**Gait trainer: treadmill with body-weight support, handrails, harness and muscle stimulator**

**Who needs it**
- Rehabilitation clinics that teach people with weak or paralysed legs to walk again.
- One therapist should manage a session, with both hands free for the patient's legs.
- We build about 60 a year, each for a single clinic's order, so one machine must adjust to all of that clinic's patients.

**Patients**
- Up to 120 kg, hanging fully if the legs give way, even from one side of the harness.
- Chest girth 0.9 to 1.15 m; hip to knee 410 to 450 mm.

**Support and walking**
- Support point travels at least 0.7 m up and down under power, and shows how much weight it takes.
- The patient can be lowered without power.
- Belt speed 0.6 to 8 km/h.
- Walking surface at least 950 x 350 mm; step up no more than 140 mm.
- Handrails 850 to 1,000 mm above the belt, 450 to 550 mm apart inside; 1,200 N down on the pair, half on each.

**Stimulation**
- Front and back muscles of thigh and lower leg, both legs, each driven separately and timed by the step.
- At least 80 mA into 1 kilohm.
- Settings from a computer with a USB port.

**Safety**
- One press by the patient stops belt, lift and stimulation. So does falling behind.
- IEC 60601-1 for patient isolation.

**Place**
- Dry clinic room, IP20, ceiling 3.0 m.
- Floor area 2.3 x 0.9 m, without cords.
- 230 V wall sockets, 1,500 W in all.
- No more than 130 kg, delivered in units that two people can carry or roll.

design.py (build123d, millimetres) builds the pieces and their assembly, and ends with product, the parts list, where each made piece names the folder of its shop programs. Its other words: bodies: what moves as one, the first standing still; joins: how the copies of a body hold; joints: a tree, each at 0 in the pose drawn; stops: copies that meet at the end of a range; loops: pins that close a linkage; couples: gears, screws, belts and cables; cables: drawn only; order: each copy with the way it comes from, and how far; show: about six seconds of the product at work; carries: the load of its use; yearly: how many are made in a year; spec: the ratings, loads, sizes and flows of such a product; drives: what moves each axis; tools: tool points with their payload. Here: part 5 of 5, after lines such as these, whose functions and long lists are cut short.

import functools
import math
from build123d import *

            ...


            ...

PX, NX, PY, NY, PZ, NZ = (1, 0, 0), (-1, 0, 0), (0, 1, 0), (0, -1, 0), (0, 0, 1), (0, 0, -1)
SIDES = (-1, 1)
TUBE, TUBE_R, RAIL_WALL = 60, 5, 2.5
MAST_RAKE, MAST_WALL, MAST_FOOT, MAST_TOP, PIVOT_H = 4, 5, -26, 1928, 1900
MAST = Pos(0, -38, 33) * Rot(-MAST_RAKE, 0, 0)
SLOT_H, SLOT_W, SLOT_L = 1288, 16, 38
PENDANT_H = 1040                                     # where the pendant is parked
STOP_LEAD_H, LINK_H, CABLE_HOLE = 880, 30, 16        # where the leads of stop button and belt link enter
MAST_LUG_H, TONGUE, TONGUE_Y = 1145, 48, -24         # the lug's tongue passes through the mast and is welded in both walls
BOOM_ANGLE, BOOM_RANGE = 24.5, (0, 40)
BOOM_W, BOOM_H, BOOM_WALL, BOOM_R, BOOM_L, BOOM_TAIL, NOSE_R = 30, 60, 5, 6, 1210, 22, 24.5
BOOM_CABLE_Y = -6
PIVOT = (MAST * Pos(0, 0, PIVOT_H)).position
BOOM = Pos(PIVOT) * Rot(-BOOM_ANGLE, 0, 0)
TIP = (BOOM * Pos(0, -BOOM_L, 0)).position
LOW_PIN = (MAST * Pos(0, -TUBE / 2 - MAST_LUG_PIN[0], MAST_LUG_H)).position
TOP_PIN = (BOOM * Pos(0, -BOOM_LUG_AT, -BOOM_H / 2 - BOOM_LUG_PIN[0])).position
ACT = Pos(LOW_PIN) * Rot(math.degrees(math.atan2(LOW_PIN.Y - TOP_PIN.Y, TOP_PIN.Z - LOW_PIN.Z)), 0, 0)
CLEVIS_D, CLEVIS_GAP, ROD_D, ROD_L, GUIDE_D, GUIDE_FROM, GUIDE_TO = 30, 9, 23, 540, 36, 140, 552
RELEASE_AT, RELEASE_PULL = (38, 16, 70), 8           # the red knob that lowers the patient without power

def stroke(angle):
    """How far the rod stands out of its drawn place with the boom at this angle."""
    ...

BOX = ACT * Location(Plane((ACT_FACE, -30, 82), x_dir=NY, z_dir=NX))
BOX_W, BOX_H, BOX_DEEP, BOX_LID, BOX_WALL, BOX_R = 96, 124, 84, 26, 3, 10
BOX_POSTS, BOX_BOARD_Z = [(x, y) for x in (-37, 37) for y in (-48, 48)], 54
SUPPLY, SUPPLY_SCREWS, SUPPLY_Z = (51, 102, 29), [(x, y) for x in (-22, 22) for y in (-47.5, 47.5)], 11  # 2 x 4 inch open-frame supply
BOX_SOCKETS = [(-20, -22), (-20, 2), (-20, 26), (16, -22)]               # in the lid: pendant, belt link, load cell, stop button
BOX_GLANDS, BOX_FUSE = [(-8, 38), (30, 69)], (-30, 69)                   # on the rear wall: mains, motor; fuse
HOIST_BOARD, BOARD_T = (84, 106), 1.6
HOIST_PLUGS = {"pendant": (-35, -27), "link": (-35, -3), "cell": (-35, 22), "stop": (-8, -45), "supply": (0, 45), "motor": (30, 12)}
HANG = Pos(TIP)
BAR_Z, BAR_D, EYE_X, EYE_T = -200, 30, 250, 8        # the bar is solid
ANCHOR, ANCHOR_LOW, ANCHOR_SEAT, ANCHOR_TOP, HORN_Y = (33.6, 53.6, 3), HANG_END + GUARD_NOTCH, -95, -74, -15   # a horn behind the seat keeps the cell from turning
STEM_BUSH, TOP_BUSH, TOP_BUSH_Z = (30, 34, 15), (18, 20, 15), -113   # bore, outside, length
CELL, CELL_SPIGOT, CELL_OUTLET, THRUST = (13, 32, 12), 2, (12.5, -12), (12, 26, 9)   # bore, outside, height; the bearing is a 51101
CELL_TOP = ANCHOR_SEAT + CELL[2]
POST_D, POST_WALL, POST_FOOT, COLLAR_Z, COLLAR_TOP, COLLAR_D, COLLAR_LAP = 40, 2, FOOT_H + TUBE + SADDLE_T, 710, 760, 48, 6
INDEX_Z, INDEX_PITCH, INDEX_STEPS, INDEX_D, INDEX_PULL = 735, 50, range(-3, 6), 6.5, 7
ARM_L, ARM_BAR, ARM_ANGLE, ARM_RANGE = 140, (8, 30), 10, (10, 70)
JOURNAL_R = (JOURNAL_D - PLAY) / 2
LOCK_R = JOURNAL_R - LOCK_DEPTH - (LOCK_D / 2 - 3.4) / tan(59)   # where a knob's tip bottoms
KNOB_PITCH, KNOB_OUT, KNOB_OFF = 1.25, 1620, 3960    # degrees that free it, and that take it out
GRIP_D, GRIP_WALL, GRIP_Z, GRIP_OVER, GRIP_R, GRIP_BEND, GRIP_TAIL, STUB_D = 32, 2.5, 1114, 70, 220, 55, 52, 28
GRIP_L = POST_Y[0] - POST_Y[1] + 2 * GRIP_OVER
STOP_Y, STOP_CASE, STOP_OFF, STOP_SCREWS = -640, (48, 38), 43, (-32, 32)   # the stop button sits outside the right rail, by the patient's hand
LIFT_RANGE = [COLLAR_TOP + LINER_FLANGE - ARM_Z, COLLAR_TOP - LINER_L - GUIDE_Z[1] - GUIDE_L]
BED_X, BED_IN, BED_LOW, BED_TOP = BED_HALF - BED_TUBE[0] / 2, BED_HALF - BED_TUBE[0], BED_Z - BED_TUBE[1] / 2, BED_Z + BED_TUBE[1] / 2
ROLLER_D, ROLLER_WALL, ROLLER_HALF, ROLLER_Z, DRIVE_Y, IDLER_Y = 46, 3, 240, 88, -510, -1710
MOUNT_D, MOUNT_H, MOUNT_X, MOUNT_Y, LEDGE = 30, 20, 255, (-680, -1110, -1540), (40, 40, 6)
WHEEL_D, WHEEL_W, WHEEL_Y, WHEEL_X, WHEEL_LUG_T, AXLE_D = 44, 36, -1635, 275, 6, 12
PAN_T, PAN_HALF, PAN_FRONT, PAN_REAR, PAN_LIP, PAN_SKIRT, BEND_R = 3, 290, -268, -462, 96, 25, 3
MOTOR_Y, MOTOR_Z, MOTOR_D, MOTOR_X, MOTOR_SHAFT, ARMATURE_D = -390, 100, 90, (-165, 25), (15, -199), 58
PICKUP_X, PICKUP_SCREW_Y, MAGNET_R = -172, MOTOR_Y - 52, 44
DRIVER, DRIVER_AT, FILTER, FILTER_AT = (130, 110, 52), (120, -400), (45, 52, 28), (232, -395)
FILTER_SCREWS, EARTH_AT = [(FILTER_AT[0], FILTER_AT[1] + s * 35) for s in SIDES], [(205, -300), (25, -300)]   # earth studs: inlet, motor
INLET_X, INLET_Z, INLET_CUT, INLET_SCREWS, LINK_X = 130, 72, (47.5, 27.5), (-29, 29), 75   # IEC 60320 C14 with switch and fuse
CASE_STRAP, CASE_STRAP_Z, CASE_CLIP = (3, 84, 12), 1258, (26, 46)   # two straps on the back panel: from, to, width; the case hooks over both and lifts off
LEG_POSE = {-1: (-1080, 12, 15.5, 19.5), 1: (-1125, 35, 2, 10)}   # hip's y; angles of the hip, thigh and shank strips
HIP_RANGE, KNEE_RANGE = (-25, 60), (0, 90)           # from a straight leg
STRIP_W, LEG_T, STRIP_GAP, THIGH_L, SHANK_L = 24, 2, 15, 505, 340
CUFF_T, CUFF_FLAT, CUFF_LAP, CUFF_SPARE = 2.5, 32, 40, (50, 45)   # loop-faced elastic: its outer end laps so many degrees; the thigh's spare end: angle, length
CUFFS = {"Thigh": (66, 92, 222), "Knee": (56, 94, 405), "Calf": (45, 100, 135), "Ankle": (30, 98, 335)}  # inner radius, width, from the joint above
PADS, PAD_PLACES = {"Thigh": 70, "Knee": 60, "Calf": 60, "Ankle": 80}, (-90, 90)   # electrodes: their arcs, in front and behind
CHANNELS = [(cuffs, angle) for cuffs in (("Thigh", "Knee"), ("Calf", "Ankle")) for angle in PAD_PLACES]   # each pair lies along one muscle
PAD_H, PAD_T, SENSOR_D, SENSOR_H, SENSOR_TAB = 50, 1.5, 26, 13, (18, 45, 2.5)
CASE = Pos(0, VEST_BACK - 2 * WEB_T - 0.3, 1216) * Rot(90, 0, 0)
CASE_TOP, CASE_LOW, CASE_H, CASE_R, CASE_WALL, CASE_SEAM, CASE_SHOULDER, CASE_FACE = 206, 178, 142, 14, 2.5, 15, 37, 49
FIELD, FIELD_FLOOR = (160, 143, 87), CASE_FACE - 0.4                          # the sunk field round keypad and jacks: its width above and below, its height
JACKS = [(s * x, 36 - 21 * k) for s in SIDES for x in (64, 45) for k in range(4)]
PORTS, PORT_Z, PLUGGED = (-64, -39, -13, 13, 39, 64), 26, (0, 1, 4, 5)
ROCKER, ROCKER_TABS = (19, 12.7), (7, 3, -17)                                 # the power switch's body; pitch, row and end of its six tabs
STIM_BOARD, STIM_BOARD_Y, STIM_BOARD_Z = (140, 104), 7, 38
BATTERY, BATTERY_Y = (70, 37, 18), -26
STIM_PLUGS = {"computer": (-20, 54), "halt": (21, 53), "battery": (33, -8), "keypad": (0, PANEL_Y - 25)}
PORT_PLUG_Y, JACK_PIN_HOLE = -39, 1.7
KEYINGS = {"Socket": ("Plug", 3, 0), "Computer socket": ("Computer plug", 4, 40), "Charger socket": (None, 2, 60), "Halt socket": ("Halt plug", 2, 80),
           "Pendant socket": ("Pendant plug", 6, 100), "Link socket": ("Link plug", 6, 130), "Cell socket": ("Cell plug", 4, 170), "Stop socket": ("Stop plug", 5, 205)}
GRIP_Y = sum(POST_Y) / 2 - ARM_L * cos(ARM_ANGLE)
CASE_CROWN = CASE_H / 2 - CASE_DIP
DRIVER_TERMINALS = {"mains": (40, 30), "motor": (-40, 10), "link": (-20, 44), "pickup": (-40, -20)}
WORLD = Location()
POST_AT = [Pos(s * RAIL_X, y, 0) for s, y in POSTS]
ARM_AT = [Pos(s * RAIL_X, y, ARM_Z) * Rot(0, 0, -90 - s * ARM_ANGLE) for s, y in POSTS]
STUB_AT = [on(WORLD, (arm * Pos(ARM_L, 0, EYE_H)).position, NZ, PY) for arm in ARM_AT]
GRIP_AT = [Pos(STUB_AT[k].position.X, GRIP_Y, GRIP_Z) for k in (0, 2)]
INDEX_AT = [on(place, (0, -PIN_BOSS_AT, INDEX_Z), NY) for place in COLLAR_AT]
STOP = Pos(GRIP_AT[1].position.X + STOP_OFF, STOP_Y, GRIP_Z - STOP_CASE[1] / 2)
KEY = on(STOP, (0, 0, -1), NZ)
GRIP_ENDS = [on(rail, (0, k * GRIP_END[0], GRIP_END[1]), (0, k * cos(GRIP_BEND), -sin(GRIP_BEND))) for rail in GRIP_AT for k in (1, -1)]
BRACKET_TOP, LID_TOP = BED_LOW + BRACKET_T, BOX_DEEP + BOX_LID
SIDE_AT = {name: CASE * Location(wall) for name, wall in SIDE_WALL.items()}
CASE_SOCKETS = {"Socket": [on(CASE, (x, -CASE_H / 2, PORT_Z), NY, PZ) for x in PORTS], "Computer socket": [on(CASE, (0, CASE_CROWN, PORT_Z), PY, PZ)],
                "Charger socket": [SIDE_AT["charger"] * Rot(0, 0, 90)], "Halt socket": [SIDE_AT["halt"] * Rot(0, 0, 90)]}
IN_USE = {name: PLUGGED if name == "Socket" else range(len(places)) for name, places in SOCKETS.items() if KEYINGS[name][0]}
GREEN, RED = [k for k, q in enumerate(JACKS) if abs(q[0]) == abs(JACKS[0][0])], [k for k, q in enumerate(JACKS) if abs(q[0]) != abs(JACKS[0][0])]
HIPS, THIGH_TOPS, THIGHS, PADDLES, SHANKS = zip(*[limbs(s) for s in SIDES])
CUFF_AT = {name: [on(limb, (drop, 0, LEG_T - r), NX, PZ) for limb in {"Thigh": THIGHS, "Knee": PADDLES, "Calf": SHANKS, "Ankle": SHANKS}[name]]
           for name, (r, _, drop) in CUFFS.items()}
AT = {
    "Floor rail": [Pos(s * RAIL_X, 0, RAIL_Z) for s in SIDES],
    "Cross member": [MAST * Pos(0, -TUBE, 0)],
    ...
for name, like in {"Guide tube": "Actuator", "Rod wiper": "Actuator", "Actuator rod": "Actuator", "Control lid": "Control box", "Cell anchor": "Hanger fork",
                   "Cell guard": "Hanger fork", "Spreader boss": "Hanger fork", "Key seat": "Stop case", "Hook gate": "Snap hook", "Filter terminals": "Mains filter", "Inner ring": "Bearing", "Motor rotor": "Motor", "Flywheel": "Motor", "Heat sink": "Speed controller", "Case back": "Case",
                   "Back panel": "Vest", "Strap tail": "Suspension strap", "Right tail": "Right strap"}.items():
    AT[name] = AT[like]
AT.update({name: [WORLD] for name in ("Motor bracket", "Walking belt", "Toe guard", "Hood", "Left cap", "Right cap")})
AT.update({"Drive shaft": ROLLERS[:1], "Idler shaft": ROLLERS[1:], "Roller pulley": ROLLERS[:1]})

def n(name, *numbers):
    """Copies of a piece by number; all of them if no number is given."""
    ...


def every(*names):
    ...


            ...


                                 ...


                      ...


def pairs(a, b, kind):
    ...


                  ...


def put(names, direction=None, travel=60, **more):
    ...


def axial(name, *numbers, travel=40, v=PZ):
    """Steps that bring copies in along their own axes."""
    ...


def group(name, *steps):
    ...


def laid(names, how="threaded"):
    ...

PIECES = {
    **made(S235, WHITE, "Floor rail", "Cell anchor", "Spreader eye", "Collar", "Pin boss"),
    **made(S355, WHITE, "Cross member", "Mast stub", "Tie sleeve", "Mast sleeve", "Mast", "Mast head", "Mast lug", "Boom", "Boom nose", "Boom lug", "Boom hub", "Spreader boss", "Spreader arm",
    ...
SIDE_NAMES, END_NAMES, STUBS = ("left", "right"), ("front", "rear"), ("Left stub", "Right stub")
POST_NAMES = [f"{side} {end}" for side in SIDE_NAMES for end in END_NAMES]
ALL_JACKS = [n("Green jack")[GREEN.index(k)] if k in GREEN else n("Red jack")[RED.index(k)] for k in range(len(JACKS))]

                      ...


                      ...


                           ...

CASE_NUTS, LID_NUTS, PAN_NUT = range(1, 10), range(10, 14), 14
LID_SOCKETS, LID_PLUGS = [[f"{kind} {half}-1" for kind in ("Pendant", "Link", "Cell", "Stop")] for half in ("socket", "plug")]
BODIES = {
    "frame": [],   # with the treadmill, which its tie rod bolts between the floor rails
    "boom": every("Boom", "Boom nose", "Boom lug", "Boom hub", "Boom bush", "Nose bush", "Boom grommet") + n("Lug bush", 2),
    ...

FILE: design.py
JOINTS = [
    {"name": "belt", "type": "hinge", "on": "frame", "moves": "drive roller", "at": [0, DRIVE_Y, ROLLER_Z], "axis": PX},
    {"name": "idler", "type": "hinge", "on": "frame", "moves": "idler", "at": [0, IDLER_Y, ROLLER_Z], "axis": PX},
    {"name": "motor", "type": "hinge", "on": "frame", "moves": "rotor", "at": [MOTOR_X[0], MOTOR_Y, MOTOR_Z], "axis": PX},
    {"name": "boom", "type": "hinge", "on": "frame", "moves": "boom", "at": xyz(PIVOT), "axis": NX, "range": [a - BOOM_ANGLE for a in BOOM_RANGE]},
    {"name": "actuator swing", "type": "hinge", "on": "frame", "moves": "actuator", "at": xyz(LOW_PIN), "axis": PX},
    {"name": "lift", "type": "slide", "on": "actuator", "moves": "rod", "at": point(ACT, z=GUIDE_TO), "axis": way(ACT), "range": [stroke(a) for a in BOOM_RANGE]},
    {"name": "hanger", "type": "hinge", "on": "boom", "moves": "hanger", "at": xyz(TIP), "axis": PX, "range": [-25, 24], "holds_by": "load"},   # what keeps it plumb; rearward it can swing further
    {"name": "swivel", "type": "hinge", "on": "hanger", "moves": "spreader", "at": point(HANG, z=ANCHOR_LOW + STEM_BUSH[2] / 2), "axis": PZ, "holds_by": "load",
     "after": {f"{side} {joint}": a for side, (_, _, thigh, shin) in zip(SIDE_NAMES, LEG_POSE.values()) for joint, a in (("hip", thigh), ("knee", thigh - shin))}},
    {"name": "release", "type": "slide", "on": "actuator", "moves": "release", "at": point(ACT, *RELEASE_AT), "axis": PX, "range": [0, RELEASE_PULL], "holds_by": ["Actuator-1", "Release knob-1"]},
]
LOOPS = [{"between": ["rod", "boom"], "at": xyz(TOP_PIN), "axis": PX}]
STOPS = []

for k, (side, s) in enumerate(zip(SIDE_NAMES, SIDES)):
    posts, (thigh, shin) = (2 * k + 1, 2 * k + 2), LEG_POSE[s][2:]
    BODIES[side + " posts"] = ([c for name in ("Inner post", "Post head", "End ring", "Ring screw", "Ring cap") for c in n(name, *posts)]
                               + [c for name in ("Post guide", "Guide pin") for i in posts for c in n(name, i, i + 4)])
    BODIES[side + " rail"] = n(STUBS[k]) + [c for name in ("End ring", "Ring screw", "Ring cap") for c in n(name, *[4 + i for i in posts])]
    BODIES[side + " thigh"] = (n("Thigh strip", k + 1) + n("Knee paddle", k + 1) + n("Paddle screw", 2 * k + 1, 2 * k + 2) + n("Thumb nut", 2 * k + 1, 2 * k + 2) + n("Sensor arm", k + 1) + n("Sensor case", k + 3)
                               + wrapped(k, "Thigh", "Knee"))
    BODIES[side + " shank"] = n("Shank strip", k + 1) + n("Sensor arm", k + 3) + n("Shank clip", k + 1) + wrapped(k, "Calf", "Ankle")
    BODIES[side + " wheel"] = n("Wheel", k + 1)
    JOINTS.append({"name": side + " height", "type": "slide", "on": "frame", "moves": side + " posts", "at": point(POST_AT[2 * k], z=COLLAR_TOP), "axis": PZ, "range": LIFT_RANGE,
                   "after": {POST_NAMES[i - 1] + " pin": INDEX_PULL for i in posts}, "holds_by": [f"Index pin-{posts[0]}", f"Inner post-{posts[0]}"]})
    STOPS.append({"joint": side + " height", "at": LIFT_RANGE[1], "between": [f"Post guide-{posts[0]}", f"Liner-{posts[0]}"]})
    STOPS += [{"joint": side + " width", "at": a - ARM_ANGLE, "between": [f"Clamp knob-{2 * posts[0] - 1}", f"Post head-{posts[0]}"]} for a in ARM_RANGE]
    for i in posts:
        name = POST_NAMES[i - 1]
        BODIES[name + " pin"] = n("Index pin", i)
        BODIES[name + " arm"] = n("Arm bar", i) + n("Arm eye", 2 * i - 1, 2 * i) + n("Clamp knob", 2 * i - 1)
        BODIES[name + " knob"] = n("Clamp knob", 2 * i)
        JOINTS.append({"name": name + " pin", "type": "slide", "on": "frame", "moves": name + " pin", "at": point(INDEX_AT[i - 1]), "axis": way(INDEX_AT[i - 1]), "range": [0, INDEX_PULL],
                       "holds_by": [f"Index body-{i}", f"Index pin-{i}"]})
        JOINTS.append({"name": side + " width" if i == posts[0] else name + " arm", "type": "hinge", "on": side + " posts", "moves": name + " arm", "at": point(ARM_AT[i - 1]), "axis": (0, 0, -s),
                       "holds_by": [f"Clamp knob-{2 * i - 1}", f"Post head-{i}"],
                       **({"range": [a - ARM_ANGLE for a in ARM_RANGE], "after": {POST_NAMES[j - 1] + " knob": KNOB_OUT for j in posts}} if i == posts[0] else {})})
        knob = AT["Clamp knob"][2 * i - 1]
        JOINTS.append({"name": name + " knob", "type": "screw", "on": name + " arm", "moves": name + " knob", "at": point(knob), "axis": way(knob), "pitch": KNOB_PITCH, "range": [0, KNOB_OFF], "comes_out": True})
    JOINTS += [
        {"name": side + " rail", "type": "hinge", "on": side + " front arm", "moves": side + " rail", "at": point(STUB_AT[2 * k]), "axis": PZ, "holds_by": [f"Clamp knob-{2 * posts[0]}", STUBS[k] + "-1"]},
        {"name": side + " hip", "type": "hinge", "on": "spreader", "moves": side + " thigh", "at": point(HIPS[k], z=6), "axis": way(HIPS[k], (0, 0, s)), "range": [a + thigh for a in HIP_RANGE], "slack": True, "holds_by": "load"},
        {"name": side + " knee", "type": "hinge", "on": side + " thigh", "moves": side + " shank", "at": point(SHANKS[k], z=6), "axis": way(SHANKS[k], (0, 0, -s)), "range": [a + thigh - shin for a in KNEE_RANGE], "slack": True, "holds_by": "load"},
        {"name": side + " wheel", "type": "hinge", "on": "frame", "moves": side + " wheel", "at": [s * WHEEL_X, WHEEL_Y, WHEEL_D / 2], "axis": PX}]
    LOOPS.append({"between": [side + " rail", side + " rear arm"], "at": point(STUB_AT[2 * k + 1]), "axis": PZ})
BODIES["left rail"] += n("Handrail") + n("Grip cap", 1, 2)
BODIES["right rail"] += every("Stop rail", "Cable cap", "Stop case", "Key seat", "Stop screw", "Safety key") + n("Grip cap", 3)
JOINTS.append({"name": "stop", "type": "slide", "on": "right rail", "moves": "stop button", "at": point(STOP, z=STOP_CASE[1]), "axis": NZ, "range": [0, 4], "holds_by": ["Stop case-1", "Stop button-1"]})
RAILS = every("Handrail", "Stop rail")

# Welds are MIG, but TIG on the stainless posts and on the sleeves, which are dressed flush.
# Tightened screws without a lock nut in boom, hanger, spreader, handrails and belt drive get threadlocker too, which is listed as no join
JOINS = [
    *pairs(n("Floor rail"), n("Cross member"), "weld"), *pairs(n("Mast stub"), n("Cross member"), "weld"), *pairs(every("Mast head", "Mast lug"), n("Mast"), "weld"),
    *pairs(n("Rail plug"), twice(n("Floor rail")), "press"), *pairs(n("Stub plug"), n("Mast stub"), "press"), *pairs(n("Rivet nut"), twice(n("Floor rail")), "crimp"),
    *pairs(n("Tie sleeve"), n("Floor rail"), "weld"), *pairs(n("Mast sleeve"), n("Cross member", 1, 1) + n("Mast stub") + n("Mast", 1, 1, 1), "weld"),
    *pairs(n("Grommet"), n("Mast"), "snap"), *pairs(n("Boom grommet"), n("Boom"), "snap"), *pairs(n("Slot grommet"), n("Mast"), "snap"),
    *pairs(n("Pendant"), n("Mast"), "magnet"), *pairs(n("Safety key"), n("Key seat"), "magnet"), *pairs(n("Hood spacer"), twice(n("Side tube")), "glue"),
    *pairs(every("Actuator", "Rod wiper"), n("Guide tube"), "press"),
    *pairs(every("Boom nose", "Boom lug", "Boom hub"), n("Boom"), "weld"), *pairs(n("Boom bush"), n("Boom hub"), "press"), *pairs(n("Nose bush"), n("Boom nose"), "press"),
    *pairs(every("Hanger fork", "Cell guard"), n("Cell anchor"), "weld"), *pairs(n("Spreader arm"), n("Spreader boss"), "weld"), *pairs(n("Lug bush"), every("Mast lug", "Boom lug"), "press"),
    *pairs(every("Stem bush", "Top bush"), n("Cell anchor"), "press"), *pairs(n("Stem pin"), n("Spreader boss"), "press"),
    *pairs(n("Snap hook"), n("Spreader eye"), "linked"), *pairs(every("Suspension strap", "Right strap"), n("Snap hook"), "tie"),   # it lies round the hook and can slide
    *[j for name, used in IN_USE.items() for j in pairs(n(KEYINGS[name][0]), n(name, *[k + 1 for k in used]), "press")],   # the push-pull plugs latch
    *pairs(n("Mains plug"), n("Mains inlet"), "press"), *pairs(n("Power switch"), n("Case"), "snap"),
    *pairs(n("Outer post"), n("Saddle"), "weld"), *pairs(n("Collar"), n("Outer post"), "weld"), *pairs(n("Pin boss"), n("Collar"), "weld"), *pairs(n("Liner"), n("Collar"), "press"),
    *pairs(n("Liner screw"), n("Collar"), "glue"),   # threadlocker
    *pairs(n("Post head"), n("Inner post"), "weld"), *pairs(n("Post guide"), n("Inner post") * 2, "press"), *pairs(n("Guide pin"), n("Post guide"), "press"),
    *pairs(n("Arm eye"), twice(n("Arm bar")), "weld"), *pairs(every(*STUBS), twice(RAILS), "weld"),
    *pairs(n("Ring cap"), n("End ring"), "snap"), *pairs(every("Grip cap", "Cable cap"), twice(RAILS), "press"),
    *[j for name in ("Cross tube-1", "Cross tube-2", "Motor pan-1") for j in pairs(n("Side tube"), [name], "weld")],
    *[j for name in ("Shaft seat", "Take-up guide", "Take-up plate", "Cap seat", "Tie lug") for j in pairs(n(name), n("Side tube"), "weld")],
    *pairs(n("Tie lug"), n("Tie rod"), "weld"), *pairs(n("Take-up plate") * 2, every("Take-up guide", "Cap seat"), "weld"),
    *pairs(n("Ledge"), [tube for tube in n("Side tube") for _ in MOUNT_Y], "weld"),
    *pairs(n("Wheel lug"), n("Cross tube", 2), "weld"), *pairs(n("Cross plug"), twice(n("Cross tube")), "press"), *pairs(every("Clinch nut", "Earth stud"), n("Motor pan"), "press"),
    *pairs(n("Roller hub"), twice(n("Roller tube")), "press"), *pairs(n("Bearing"), n("Roller hub"), "press"), *pairs(n("Roller pulley"), n("Roller tube", 1), "press"),
    *pairs(n("Magnet"), n("Flywheel"), "glue"),
    *pairs(every("Groin strap", "Back band", "Case strap", "Side strap"), n("Back panel"), "sew"), *pairs(n("Vest band"), n("Vest"), "sew"), *pairs(n("Loose end"), n("Side strap", 2), "sew"),
    *pairs(every("Suspension strap", "Right tail"), n("Groin strap"), "sew"), *pairs(every("Strap tail", "Right strap"), n("Vest band"), "sew"),
    *pairs(every("Suspension strap", "Right strap"), n("Ladder lock"), "tie"),   # sewn eyes; the tails are threaded through the locks, whose pinch holds the length that is set
    *pairs(every("Left belt", "Right belt"), n("Groin strap"), "sew"), *pairs(n("Vest band") * 2, twice(n("Waist belt")), "sew"),
    *pairs(every("Buckle strap", "Chest strap"), every("Suspension strap", "Right tail"), "sew"),
    *pairs(n("Case strap"), n("Groin strap"), "sew"), *pairs(n("Case strap"), n("Case back"), "snap"),
    *pairs(n("Hook tape"), every(*[name + " cuff" for name in CUFFS]), "sew"), *pairs(n("Shank clip"), n("Shank strip"), "glue"),
    *pairs(n("Hip tape"), n("Hip strip"), "glue"), *pairs(n("Hip tape"), n("Vest"), "glue"),   # the second is hook and loop
    *pairs(n("Sensor case"), every("Hip strip", "Knee paddle"), "glue"), *pairs(n("Sensor arm"), every("Thigh strip", "Shank strip"), "glue"),
    *pairs(every("Thigh cuff", "Knee cuff"), every("Thigh strip", "Knee paddle"), "glue"), *pairs(every("Calf cuff", "Ankle cuff"), n("Shank strip") * 2, "glue"),   # hook-and-loop tape
    *[j for name in PADS for k in (0, 1) for j in pairs(pads(name, k), n(name + " cuff", k + 1), "glue")],   # hook-and-loop tape
    *pairs(ALL_JACKS, n("Stimulator board"), "solder"), *pairs(n("Lead plug"), ALL_JACKS, "press"),
    *pairs(n("Keypad"), n("Case"), "glue"), *pairs(n("Battery"), n("Case back"), "glue"),   # both by adhesive tape
]


def roller(name, k, shaft):
    ends = (2 * k - 1, 2 * k)
    return group(name, put(f"Roller tube-{k}"), axial("Roller hub", *ends), [put("Roller pulley-1", NX)] if k == 1 else [], put(shaft, PX, 560),
                 [put([f"Bearing-{i}", f"Inner ring-{i}"], way(AT["Bearing"][i - 1]), 60) for i in ends], axial("Shaft clip", *ends, v=NX))


def post(i):
    return [group(f"inner post {i}", put(f"Inner post-{i}"), axial("Post head", i), axial("Post guide", i, v=NZ, travel=240), axial("Post guide", i + 4, v=NZ), axial("Guide pin", i, i + 4)),
            group(f"post {i}", put(f"Saddle-{i}"), axial("Outer post", i), axial("Collar", i), axial("Pin boss", i), put(f"@inner post {i}", PZ, 450), axial("Liner", i, travel=380), axial("Liner screw", i),
                  put([f"Index body-{i}", f"Index pin-{i}"], way(INDEX_AT[i - 1]), 30)),
            put(f"@post {i}", PZ, 80),
            group(f"arm {i}", put(f"Arm bar-{i}"), [put(f"Arm eye-{j}", PZ) for j in (2 * i - 1, 2 * i)]), put(f"@arm {i}", PZ)]


def leg(k):
    outward, s, i = way(THIGHS[k]), SIDES[k], k + 1
    steps = [put(f"Thigh strip-{i}"), axial("Knee paddle", i), axial("Paddle screw", 2 * i - 1, 2 * i), axial("Thumb nut", 2 * i - 1, 2 * i),
             put([f"Sensor case-{i}", f"Sensor arm-{i}"], (s, 0, 0)), put([f"Sensor case-{i + 2}", f"Sensor arm-{i + 2}"], outward),
             axial("Hip strip", i, v=NZ), axial("Hip tape", i), axial("Shank strip", i, v=NZ), put(f"Shank clip-{i}", outward)]
    for name in CUFFS:
        steps += laid(n(name + " cuff", i) + tape(name, k), "wound") + [put(pads(name, k), way(CUFF_AT[name][k]), 80)]
    return [group(SIDE_NAMES[k] + " leg", *steps), put(f"@{SIDE_NAMES[k]} leg", path=[[-2 * s, 0, 0], [0, 0, -90], [40 * s, 0, 0]])]


ORDER = group(
    "all",
    group("base", put("Cross member-1"), put("Floor rail-1", NX), put("Floor rail-2", PX), axial("Mast stub"), axial("Tie sleeve", travel=70), axial("Mast sleeve", 1, 2, 3, travel=70),
          axial("Rivet nut"), axial("Levelling foot"), axial("Rail plug"), axial("Stub plug")),
    put("@base"),
    group("mast", put("Mast-1"), axial("Mast head"), axial("Mast lug", v=PX, travel=70), axial("Mast sleeve", 4, 5, 6, travel=70), axial("Lug bush", 1), axial("Grommet"), axial("Slot grommet")),
    put("@mast", way(MAST, PY)), axial("Mast washer"), axial("Mast bolt", travel=150), axial("Mast nut"), axial("Pendant"),
    group("boom", put("Boom-1"), axial("Boom nose", v=NY), axial("Boom hub", travel=60), axial("Boom lug", v=PX), axial("Boom bush", v=NZ), axial("Nose bush"), axial("Lug bush", 2), axial("Boom grommet")),
    put("@boom", way(MAST), 120), axial("Boom pin", travel=70), axial("Pivot washer"), axial("Pivot screw"),
    group("lid", put("Control lid-1"), put(LID_SOCKETS, way(BOX), 40), axial("Socket nut", *LID_NUTS)),
    group("actuator", put(every("Actuator", "Guide tube", "Rod wiper", "Actuator rod", "Release knob")), axial("Control box"), axial("Box screw", travel=90), axial("Cable gland", 1), axial("Gland nut", 1, travel=22),
          axial("Power supply", travel=90), axial("Supply screw", travel=90), axial("Hoist board"), axial("Cable gland", 2), axial("Fuse holder"),
          put("Gland nut-2", path=[way(BOX, (-6, 0, 0)), way(BOX, (0, 0, 40))]), axial("Gland nut", 3, travel=22), put("@lid", way(BOX), 70), axial("Lid screw", travel=75)),
    put("@actuator", (0, -cos(8), -sin(8)), 90), axial("Clevis bolt", travel=50), axial("Rod bolt", travel=70), axial("Clevis nut", travel=45), put(LID_PLUGS, way(BOX), 40),
    [group(f"eye {k}", put([f"Snap hook-{k}", f"Hook gate-{k}"]), put(f"Spreader eye-{k}", path=[[-3 * s, 0, -20], [-60 * s, 0, 0]], aside={f"Hook gate-{k}": [0, 40, 0]})) for k, s in enumerate(SIDES, 1)],   # the gate swings in
    group("spreader", put("Spreader boss-1"), axial("Spreader arm"), put("@eye 1", NX, 30), put("@eye 2", PX, 30), axial("Eye washer"), axial("Eye screw")),
    group("hanger", put("Hanger fork-1"), put("Cell anchor-1", NZ, 40), axial("Anchor screw"), put("Cell guard-1", NZ, 80), axial("Top bush", travel=150), axial("Stem bush", v=NZ), put("@spreader", NZ, 130),
          axial("Load cell", travel=130), put(every("Thrust bearing", "Thrust race"), PZ, 120), axial("Castle nut", travel=110), axial("Stem pin", travel=45)),
    put("@hanger", NZ, 120), axial("Nose pin", travel=50), axial("Nose washer"), axial("Nose screw"),
    [step for i in range(1, 5) for step in post(i)], axial("Saddle screw", travel=90), axial("Saddle nut"),
    group("rail 1", put("Handrail-1"), axial("Left stub"), axial("Grip cap", 1, 2)),
    group("rail 2", put("Stop rail-1"), axial("Right stub"), put(every("Stop case", "Key seat", "Stop button"), PX, 30), axial("Stop screw"), axial("Safety key"), axial("Grip cap", 3), axial("Cable cap")),
    axial("End ring", 1, 2, 3, 4, travel=15), axial("Ring screw", 1, 2, 3, 4), axial("Ring cap", 1, 2, 3, 4), put(["@rail 1"], PZ), put(["@rail 2"], PZ),
    axial("End ring", 5, 6, 7, 8), axial("Ring screw", 5, 6, 7, 8), axial("Ring cap", 5, 6, 7, 8), axial("Clamp knob"),
    roller("drive roller", 1, "Drive shaft-1"), roller("idler", 2, "Idler shaft-1"),
    group("motor", put(["Motor-1", "Motor rotor-1"]), put("Motor bracket-1", NZ), axial("Motor screw"), put("Speed pickup-1", NX), axial("Pickup screw"),
          group("flywheel", put("Flywheel-1"), axial("Magnet")), put("@flywheel", NX), axial("Flywheel screw")),
    group("treadmill", put("Motor pan-1"), put(n("Side tube"), PZ), put(n("Cross tube"), NZ), put(every("Shaft seat", "Take-up guide", "Ledge"), PZ), put(n("Take-up plate"), NY), put(n("Cap seat"), PZ),
          put(n("Wheel lug"), NY),
          put(n("Tie lug"), NZ), put("Tie rod-1", PX, 650),
          axial("Clinch nut"), axial("Earth stud", v=NZ, travel=15), axial("Cross plug"), axial("Front foot"), axial("Foot nut"),
          axial("Wheel axle"), axial("Wheel", travel=50), axial("Wheel washer"), axial("Wheel screw", travel=70), axial("Wheel nut"),
          put("@idler", path=[[0, 70, 0], [0, 0, 60]]), axial("Take-up washer"), axial("Take-up bolt", travel=75),
          axial("Deck mount"), put("Deck-1", PZ), axial("Deck screw"), axial("Strip button"), axial("Button screw"), put(n("Foot strip"), PY, 1100),
          put("@drive roller", PZ), axial("Shaft screw"), laid(n("Walking belt")),   # deck and rollers are passed through the endless belt before they are screwed down
          axial("Guard spacer"), put("Toe guard-1", PZ), axial("Guard screw"),
          put(every("Left cap", "Right cap"), NY, 130), axial("Cap screw"),
          put("@motor", PZ, 110), laid(n("Drive belt")),   # it is hung on the drive roller before that goes in
          axial("Bracket washer"), axial("Bracket screw"), axial("Tension screw", travel=55),
          put(every("Speed controller", "Heat sink"), PZ), put(every("Mains filter", "Filter terminals"), PZ), axial("Earth lug"), axial("Earth nut"), axial("Pan screw"), axial("Mains inlet"), axial("Inlet screw"),
          axial("Link socket", 2), axial("Socket nut", PAN_NUT, travel=20), axial("Hood spacer"), put("Hood-1", PZ, 140), axial("Hood screw"), axial("Mains plug"), axial("Link plug", 2)),
    put("@treadmill", path=[[0, 0, 70], [0, -1300, 0]]), axial("Tie screw", travel=90),
    group("case front", put("Case-1"), axial("Keypad"), axial("Green jack"), axial("Red jack"), *[axial(name) for name in CASE_SOCKETS], axial("Socket nut", *CASE_NUTS, travel=15),
          axial("Power switch"), put("Stimulator board-1", path=[way(CASE, step) for step in ((0, 0, -4), (0, -6, 0), (0, 0, -40))]), axial("Board screw")),
    group("stimulator", put("Case back-1"), axial("Battery"), put("@case front", way(CASE)), axial("Case screw"), axial("Lead plug"), axial("Plug"), axial("Computer plug"), axial("Halt plug")),
    group("vest", put("Vest-1"), put("Back panel-1", NY, 80), axial("Back band"), axial("Leg buckle"), axial("Leg slide"), laid(every("Groin strap", "Vest band", "Case strap")), axial("Buckle"), axial("Side buckle"), axial("Adjuster"),
          laid(every("Waist belt", "Left belt", "Right belt", "Side strap")), axial("Loose end", v=PX), axial("Ladder lock"),
          laid(every("Strap tail", "Right tail"))),
    put("@vest", NZ, 50), laid(every("Suspension strap", "Right strap", "Chest strap", "Buckle strap")),   # these are sewn on beforehand, and go in through the hooks' gates
    put("@stimulator", path=[[0, 0, CASE_STRAP[2] + 4], [0, -60, 0]]), leg(0), leg(1),
)["steps"]

# Supply rails
#   Treadmill, 230 V 7 A: cord, inlet with switch and fuses, filter, speed controller. Earth goes to a stud on a bare patch of the pan, and from a second stud to the motor.
#   180 V DC 12 A: speed controller to the belt motor.
#   Hoist, 230 V 1 A, class II: a wall cord of its own, through its gland and a T2A fuse to the power supply.
#   24 V 8 A: power supply to the hoist board, fused there; the stop loop has its own fuse of 0.2 A. 5 V 0.1 A: the board's switching regulator, for processor, load cell, pendant and belt link.
#   7.4 V 1 A: battery to the common tabs of the power switch. It lays both poles either on the stimulator board (on) or on the charger socket (off), so the stimulator
#     is dead and cut off while it charges. The socket's key takes only the medical charger that goes with it: 8.4 V 1 A, IEC 60601-1, two means of patient protection.
#     5 V 0.2 A: the board's regulator. 38 V 0.1 A: its step-up converter, for the two linear current sinks, whose transformer gives 100 mA at 120 V.
# Drivers and inputs
#   Belt motor, 7.2 A and 12 A at the start: speed controller, two motor wires. It brakes electrically. Speed pickup: the controller's Hall input, pickup cable.
#   Actuator, 6 A: safety relay K3, then direction relays K1 and K2 of the hoist board, motor lead. At rest they short the motor; brake and limit switches lie in the actuator.
#   Load cell: bridge amplifier of the hoist board, by hanger, boom and mast. Pendant: keys, and a display of weight relief and belt speed, pendant cable.
#   Stop button and safety key: one circuit feeds the coils of K1 to K3 and, by the key's lead, the optocoupler that enables the stimulator's channels and its pulse supply;
#     the other feeds the speed controller's stop relay, by the stop cable and the belt link. A patient who falls behind pulls the key off.
#   Four angle sensors: analogue inputs of the stimulator board, one cable each. Sixteen electrodes: its eight channels, one lead each. Keypad: its tail.
#   Computer: a USB to serial converter lead, to the board's optocouplers.
def via(body, place, at, heading=None):
    """A point of a cable and its heading there, both in the frame of place."""
    return [body, point(place, *at), heading and way(place, Vector(heading).normalized())]


def run(body, place, *rows):
    """Rows of x, y, z, and a heading where the neighbours don't give it."""
    return [via(body, place, row[:3], *row[3:]) for row in rows]


def coiled(body, place, *rows):
    """The turns of a coiled lead, four points each, round the curve through these rows."""
    path = Edge.make_spline([Vector(row) for row in rows])
    count = 4 * round(path.length / COIL_PITCH)
    frames = path.locations([k / count for k in range(count + 1)], frame_method=FrameMethod.CORRECTED)
    return [via(body, place * frame * Rot(0, 0, 90 * k), (COIL_R, 0, 0), (0, 2 * math.pi * COIL_R, COIL_PITCH)) for k, frame in enumerate(frames)]


def cable(d, finish, *runs):
    through = [station for one in runs for station in one]
    for before, here, after in zip(through, through[1:], through[2:]):
        here[2] = here[2] or xyz(((Vector(here[1]) - Vector(before[1])).normalized() + (Vector(after[1]) - Vector(here[1])).normalized()).normalized())
    return {"d": d, "finish": finish, "through": through}


JET, LIGHT, BROWN, BLUE, EARTH, SCARLET, EMERALD = [colour + " rubber" for colour in ("black", "#b4b3a6", "#6b4226", "#2a55a8", "#8fb52c", "#c8322a", "#2f9a3c")]
PLUG_TAIL, GLAND_TAIL, LEAD_TAIL, SOCKET_BACK, HALF = 34, 22, 15.5, -12, TUBE / 2
COIL_R, COIL_PITCH = 5, 8
BOARD_TOP, LID_TAIL, LID_BACK = BOX_BOARD_Z + BOARD_T, LID_TOP + PLUG_TAIL, LID_TOP + SOCKET_BACK
INLET_BACK, FILTER_IN, FILTER_OUT = PAN_FRONT - 28, FILTER_AT[1] + FILTER[1] / 2 + 4, FILTER_AT[1] - FILTER[1] / 2 - 4
def bay(*rows): return run("frame", WORLD, *rows)
def in_box(*rows): return run("actuator", BOX, *rows)
def on_mast(*rows): return run("frame", MAST, *rows)
def in_case(*rows): return run("spreader", CASE, *rows)
def on_side(name, *rows): return run("spreader", SIDE_AT[name], *rows)
def on_tab(place, pole, heading): return on_side("switch", (place * ROCKER_TABS[0], pole * ROCKER_TABS[1], ROCKER_TABS[2], heading))
def in_rail(*rows): return run("right rail", GRIP_AT[1], *rows)
def on_board(name, dx=0): return STIM_PLUGS[name][0] + dx, STIM_PLUGS[name][1], STIM_BOARD_Z - BOARD_T, PZ
def terminal(name, dy=0): return DRIVER_AT[0] + DRIVER_TERMINALS[name][0], DRIVER_AT[1] + DRIVER_TERMINALS[name][1] + dy, BED_LOW + 22, NZ


def to_slot(socket, dz):
    """From a plug in the control box's lid, in a loop that leaves the actuator free to swing, into the mast's slot."""
    x, y = BOX_SOCKETS[socket]
    return (in_box((x, y, LID_TAIL, PZ), (x / 2 - 38, y + 6, LID_TAIL + 30, NX))
            + on_mast((-140, -42, SLOT_H + dz - 42), (-60, -62, SLOT_H + 2 * dz - 12), (-22, -62, SLOT_H + dz, PX), (0, -40, SLOT_H + dz, PY), (0, 3 - HALF, SLOT_H + dz, PY)))


CABLES = [
    # the treadmill's mains cord, and the wires under the hood
    cable(7, JET, bay((INLET_X + 9, PAN_FRONT + 54.5, INLET_Z, PY), (128, -110, 84, PY), (78, 30, 60), (90, 150, 8), (180, 350, 4), (330, 690, 4, (0.45, 1, 0)))),
    *[cable(2.5, colour, bay((INLET_X + dx, INLET_BACK, 79, NY), (190, -322 + dx, 76, PX), (FILTER_AT[0] + 2 * dx, FILTER_IN, 66, NY))) for colour, dx in ((BROWN, -5), (BLUE, 5))],
    cable(2.5, EARTH, bay((INLET_X, INLET_BACK, 64, NY), (150, -318, 58, PX), (EARTH_AT[0][0] - 15, EARTH_AT[0][1], BED_LOW + 2, PX))),
    cable(2.5, EARTH, bay((EARTH_AT[1][0] - 15, EARTH_AT[1][1], BED_LOW + 2, NX), (-4, -304, 64, PZ), (-6, -322, MOTOR_Z - 4, (0, -1, 0.5)), (-6, MOTOR_Y + MOTOR_D / 2, MOTOR_Z, NY))),
    *[cable(2.5, colour, bay((FILTER_AT[0] - 12 + dy, FILTER_OUT, 66, NY), (208, -446 - dy, 82, (-1, 0, 1)), (178, -405 + dy, 102, (-0.5, 1, 0)), terminal("mains", dy))) for colour, dy in ((BROWN, -3), (BLUE, 3))],
    *[cable(2.5, colour, bay((MOTOR_X[1] - 18, MOTOR_Y + s * (MOTOR_D / 2 + 3), MOTOR_Z, (0, s, 0)), (30, MOTOR_Y + s * 66, MOTOR_Z + 6, PX), (66, MOTOR_Y + s * 28 - 4, MOTOR_Z + 6), terminal("motor", 3 * s)))
      for colour, s in ((SCARLET, 1), (JET, -1))],
    cable(3, LIGHT, bay((PICKUP_X, PICKUP_SCREW_Y + 14, BRACKET_TOP + 14, NY), (-148, -452, 67, PX), (15, -452, 67, PX), (56, -430, 88), terminal("pickup"))),
    cable(4, LIGHT, bay((LINK_X, PAN_FRONT + SOCKET_BACK, INLET_Z, NY), (90, -332, 92), terminal("link"))),
    # the hoist's mains cord: over the floor, up beside the mast, to the control box
    cable(6, JET, bay((-135, 995, 4, (0.3, -1, 0)), (-100, 825, 4), (-90, 680, 4), (30, 590, 4, PX), (130, 600, 4, (1, -0.6, 0)), (140, 480, 4), (62, 235, 4, NY), (52, 90, 40), (56, 10, 170),
                      (40, -62, 320), (12, -90, 430), (-2, -88, 560), (8, -85, 810), (8, -92, 990), (-8, -106, 1110)),
          in_box((90, -48, 8), (BOX_W / 2 + GLAND_TAIL + 1, *BOX_GLANDS[0], NX), (BOX_W / 2 - 8, *BOX_GLANDS[0], NX))),
    # in the control box; the three mains wires are double insulated, and the lid's leads are long enough to lay it aside
    cable(2.2, BROWN, in_box((BOX_W / 2 - 8, *BOX_GLANDS[0], NX), (29, -21, 43, NY), (22, -47, 46, NY), (22, -56, 55, PZ), (18, -46, 66, PY), (16, -39, 68, PY), (BOX_W / 2 - 22, *BOX_FUSE, PX))),
    cable(2.2, BROWN, in_box((BOX_W / 2 - 19, BOX_FUSE[0] - 4.5, BOX_FUSE[1], NY), (24, -48, 72), (12, -56, 58, NZ), (12, -56, 50, NZ), (5, -46, SUPPLY_Z + 12, NZ))),
    cable(2.2, BLUE, in_box((BOX_W / 2 - 8, *BOX_GLANDS[0], NX), (22, -20, 43), (-2, -37, 40), (-5, -46, SUPPLY_Z + 12, NZ))),
    *[cable(2.2, colour, in_box((x, 46, SUPPLY_Z + 12, PZ), (x, 56, 50, PZ), (x, 56, 68, PZ), (x, 49, 76, NY), (x, HOIST_PLUGS["supply"][1] - 1, 68, NZ), (x, HOIST_PLUGS["supply"][1], BOARD_TOP, NZ)))
      for colour, x in ((SCARLET, -2.5), (JET, 2.5))],
    *[cable(2.2, colour, in_box((BOX_W / 2 - 8, BOX_GLANDS[1][0] + dy / 2, BOX_GLANDS[1][1], NX), (HOIST_PLUGS["motor"][0], HOIST_PLUGS["motor"][1] + dy, BOARD_TOP, NZ))) for colour, dy in ((BROWN, -2.5), (BLUE, 2.5))],
    *[cable(3, LIGHT, in_box((x, y, LID_BACK, NZ), (x + 11, y + 2, 88, PX), (10, y + 10, 99, PX), (21, y + 10, 88.5, NZ), (10, y + 8, 78, NX), (u + 10, v, 78, NX), (u, v, 68, NZ), (u, v, BOARD_TOP, NZ)))
      for (x, y), (u, v) in zip(BOX_SOCKETS[:3], HOIST_PLUGS.values())],
    cable(3, LIGHT, in_box((*BOX_SOCKETS[3], LID_BACK, NZ), (6, -31, 87, NX), (-16, -33, 92, NX), (-27, -43, 92, NY), (-17, -53, 89, (1, 0, -0.3)), (-8, -48, 76, NZ), (*HOIST_PLUGS["stop"], BOARD_TOP, NZ))),
    # motor lead, pendant, belt link, load cell, stop button
    cable(5, LIGHT, in_box((BOX_W / 2 - 8, *BOX_GLANDS[1], PX), (BOX_W / 2 + GLAND_TAIL + 1, *BOX_GLANDS[1], PX)),
          coiled("actuator", BOX, (86, 22, 68), (108, -5, 62), (114, -46, 24), (106, -5, -14), (72, 50, -23)), in_box((48, 72, -24, NX), (18, 40, -25, NY))),
    cable(5, LIGHT, in_box((*BOX_SOCKETS[0], LID_TAIL, PZ), (-30, -58, LID_TAIL + 26, NY)),   # it hangs in a bight behind the mast, long enough to reach the patient's side
          on_mast((-120, 10, 1060), (-45, 52, 950), (28, 70, 800), (62, 90, 600, NZ), (66, 92, 330, NZ), (56, 64, 290, (-0.3, -1, 0)), (46, 36, 330, PZ), (46, 30, 820, PZ), (HALF + 10, 0, PENDANT_H - 90, PZ))),
    cable(4, LIGHT, to_slot(1, -10), on_mast((8, -10, SLOT_H - 30, NZ), (14, -16, MAST_LUG_H + 30, NZ), (14, -16, STOP_LEAD_H - 60, NZ), (14, 0, LINK_H + 90, NZ), (14, 0, LINK_H + 14, NZ), (HALF - 2, 0, LINK_H, PX), (HALF + 8, 0, LINK_H, PX)),
          bay((64, -48, 72), (LINK_X, -95, 75, NY), (LINK_X, -170, 74), (LINK_X, PAN_FRONT + PLUG_TAIL, INLET_Z, NY))),
    cable(4, LIGHT, to_slot(2, 10), on_mast((0, -8, SLOT_H + 30, PZ), (0, -8, PIVOT_H - 190, PZ), (0, 14, PIVOT_H - 120, PZ)),
          run("boom", BOOM, (0, BOOM_CABLE_Y + 4, -38, (0, -0.3, 1)), (0, BOOM_CABLE_Y - 2, -26, (0, -0.8, 1)), (0, -34, -16, NY), (0, 60 - BOOM_L, -16, NY), (4, 12 - BOOM_L, -15, (0.2, -1, 0))),
          run("hanger", HANG, (9, -20, -32, (0.2, 0, -1)), (*CELL_OUTLET, ANCHOR_TOP + 6, NZ), (*CELL_OUTLET, CELL_TOP, NZ))),
    cable(5, LIGHT, to_slot(3, 0), on_mast((0, 4, SLOT_H - 28, NZ), (12, 4, MAST_LUG_H + 30, NZ), (12, 0, STOP_LEAD_H + 18, NZ), (HALF - 2, 0, STOP_LEAD_H, PX), (HALF + 8, 0, STOP_LEAD_H, PX)),
          bay((150, 130, 842), (270, 220, 870)), run("right rail", GRIP_ENDS[2], (0, 0, 30, NZ), (0, 0, -GRIP_TAIL, NZ)),
          in_rail((0, GRIP_L / 2, 0, NY), (-6, STOP_Y - GRIP_Y + 70, 0, NY), (-6, STOP_Y - GRIP_Y + 16, 0, NY), (STOP_OFF - STOP_CASE[0] / 2 - 8, STOP_Y - GRIP_Y, 0, PX))),
    cable(3, SCARLET, run("right rail", KEY, (0, 0, 22, PZ)), bay((355, -690, 910), (300, -850, 825), (250, -1010, 925), (200, -1105, 1150)), on_side("halt", (0, 0, PLUG_TAIL + 8, NZ), (0, 0, PLUG_TAIL, NZ))),   # the safety key's lead
    # in the stimulator, and its cable to the computer; the leads of computer and halt are double insulated
    *[cable(2, LIGHT, in_case((x, -CASE_H / 2 - SOCKET_BACK, PORT_Z, PY), (x, PORT_PLUG_Y, STIM_BOARD_Z - BOARD_T, PZ))) for x in PORTS],
    cable(2, LIGHT, in_case((0, CASE_CROWN + SOCKET_BACK, PORT_Z, NY), (-10, 45, 22, NX), on_board("computer"))),
    cable(2, LIGHT, on_side("halt", (0, 0, SOCKET_BACK, NZ)), in_case((60, 46, 20), (33, 53, 20, NX), on_board("halt"))),
    *[wire for s, colour in zip(SIDES, (JET, SCARLET)) for wire in (
        cable(1.5, colour, in_case((BATTERY[0] / 2, BATTERY_Y + 4, 15 + 2 * s, PX)), on_tab(0, s, PZ)),
        cable(1.5, colour, on_tab(-1, s, NZ), in_case((50, -24, 26 + 2 * s), (41 + s, -10, 25 + s, (-1, 0.4, 0)), on_board("battery", s))),
        cable(1.5, colour, on_tab(1, s, NZ), in_case((68, -5, PORT_Z + 2 * s, PY)), on_side("charger", (0, 1.2 * s, SOCKET_BACK, PZ))))],
    cable(1, LIGHT, in_case((*STIM_PLUGS["keypad"], FIELD_FLOOR, NZ), (*STIM_PLUGS["keypad"], STIM_BOARD_Z, NZ))),
    cable(4, "#9a9a96 rubber", in_case((0, CASE_CROWN + PLUG_TAIL, PORT_Z, PY), (40, 138, 50, PX), (183, 64, 85)),
          bay(*[(x, -1250, z) for x, z in ((336, 1172), (436, 1080), (484, 1004), (467, 932), (520, 840), (570, 782), (635, 815), (708, 887), (794, 1071), (840, 1326), (835, 1593), (865, 1826))],
              (880, -1250, 2020, (0.1, 0, 1)))),
]


def by_cuff(k, name, angle, off, z, heading=None):
    """A point off a cuff's inner face, at an angle round it and a height from its middle; the heading's x is outward."""
    body = SIDE_NAMES[k] + (" shank" if name in ("Calf", "Ankle") else " thigh")
    return run(body, CUFF_AT[name][k] * Pos(0, math.copysign(CUFF_FLAT / 2, angle), 0) * Rot(0, 0, angle), (CUFFS[name][0] + off, 0, z, heading))

def lead(k, number, jack, name, angle):
    """Hangs down behind the leg, sags beside its cuff, and goes in over the cuff's rim to the electrode."""
    (x, y), rear, rim, spread = JACKS[jack], -90 * SIDES[k], CUFFS[name][1] / 2, 9 * (number - 3.5)
    reach = FIELD_FLOOR + LEAD_TAIL + 26 - 5 * (number // 2)
    stations = in_case((x, y, FIELD_FLOOR + LEAD_TAIL, PZ), (x, y - 20, reach, NY), (0.9 * x + SIDES[k] * number, -170, reach + 4))
    for above in list(CUFFS)[:list(CUFFS).index(name)]:
        stations += by_cuff(k, above, rear + spread, 14 + 2 * number, 0)
    if angle * rear < 0:  # round the outside of the leg to its front
        stations += by_cuff(k, name, rear * 0.7, 20 + number, rim + 10) + by_cuff(k, name, rear * 0.05, 24 + number, -12 - 2 * number) + by_cuff(k, name, angle * 0.7, 22, rim - 14)
    else:
        stations += by_cuff(k, name, rear * 1.7 - angle * 0.35, 18, rim) + by_cuff(k, name, rear * 1.35 - angle * 0.3, 24, -rim - 4 * number)
    stations += by_cuff(k, name, angle, 19, rim + 12, PZ) + by_cuff(k, name, angle, 9, rim + 22, NX) + by_cuff(k, name, angle, -1, rim + 12, NZ) + by_cuff(k, name, angle, -1, PAD_H / 2, NZ)
    return cable(1.5, EMERALD if jack in GREEN else SCARLET, stations)


for k, (side, s) in enumerate(zip(SIDE_NAMES, SIDES)):
    targets = [(name, angle) for cuffs, angle in CHANNELS for name in cuffs]
    CABLES += [lead(k, number, 8 * k + 4 * (number % 2) + number // 2, *target) for number, target in enumerate(targets)]
    hip, knee = [in_case((s * x, -CASE_H / 2 - PLUG_TAIL, PORT_Z, NY)) for x in PORTS[:-3:-1]]
    CABLES += [cable(2.5, JET, hip, in_case((s * 110, -215, 24)), run("spreader", HIPS[k], (40, -s * 62, 22), (0, -s * SENSOR_D / 2, 12, (0, s, 0)))),
               cable(2.5, JET, knee, in_case((s * 60, -220, 45)), by_cuff(k, "Thigh", -55 * s, 40, 0), by_cuff(k, "Knee", -40 * s, 42, 0),
                     run(side + " thigh", PADDLES[k], (THIGH_L + 16, -s * 55, 24), (THIGH_L, -s * SENSOR_D / 2, 12, (0, s, 0))))]


def hoist(angle): return {"lift": stroke(angle), "hanger": angle - BOOM_ANGLE}
def pins(pull): return {name + " pin": pull for name in POST_NAMES}
def knobs(turn): return {name + " knob": turn for name in POST_NAMES}
def rails(height, swing): return {side + part: value for side in SIDE_NAMES for part, value in ((" height", height), (" width", swing))}
def step(number, left, right): return {"belt": 1500 * number, "swivel": 0, **{side + part: a for side, angles in zip(SIDE_NAMES, (left, right)) for part, a in zip((" hip", " knee"), angles)}}


SHOW = [
    {"move": {**pins(INDEX_PULL), **knobs(KNOB_OUT)}, "seconds": 0.4},
    {"move": {**rails(2 * INDEX_PITCH, sum(ARM_RANGE) / 2 - ARM_ANGLE), **hoist(36)}, "seconds": 1.2},
    {"move": {**pins(0), **knobs(math.ceil((JOURNAL_R - LOCK_R) / KNOB_PITCH * 360))}, "seconds": 0.2},
    {"move": {**hoist(BOOM_ANGLE), "swivel": 12}, "seconds": 1},
    *[{"move": step(k + 1, *(((34, 22), (-8, 6)) if k % 2 == 0 else ((0, 2), (24, 26)))), "seconds": 0.85, "steady": True} for k in range(4)],
]

product = {
    "name": "Gait trainer with treadmill, unloading boom and muscle stimulator",
    "yearly": 60,
    "pieces": PIECES,
    "bodies": BODIES,
    "joins": JOINS,
    "joints": JOINTS,
    "loops": LOOPS,
    "stops": STOPS,
    "couples": [{"follows": "motor", "drive": "belt", "between": ["Flywheel-1", "Roller pulley-1"], "belt": "Drive belt-1"},
                {"follows": "idler", "drive": "belt", "between": ["Roller tube-2", "Roller tube-1"], "belt": "Walking belt-1"}],
    "drives": [{"joint": "belt", "by": ["Motor-1", "Motor rotor-1"], "rated": 8.8, "peak": 14, "speed": 6700, "brake": False},   # 2.2 N m at 7.2 A, 12 A at most, 4.2 to 1, 95%: 10 km/h
               {"joint": "lift", "by": ["Actuator-1", "Actuator rod-1"], "rated": 8000, "peak": 8000, "speed": 6, "brake": True}],
    "tools": [{"on": "Spreader boss-1", "at": point(HANG, z=BAR_Z), "payload_kg": 120}],
    "carries": [{"on": n("Spreader eye"), "newtons": 1200}, {"on": ["Deck-1"], "newtons": 1200}, {"on": RAILS, "newtons": 1200}],
    "cables": CABLES,
    "order": ORDER,
    "show": SHOW,
    "spec": {"grams": 119000, "volts": 230, "watts": 1500, "ip": 20},
}
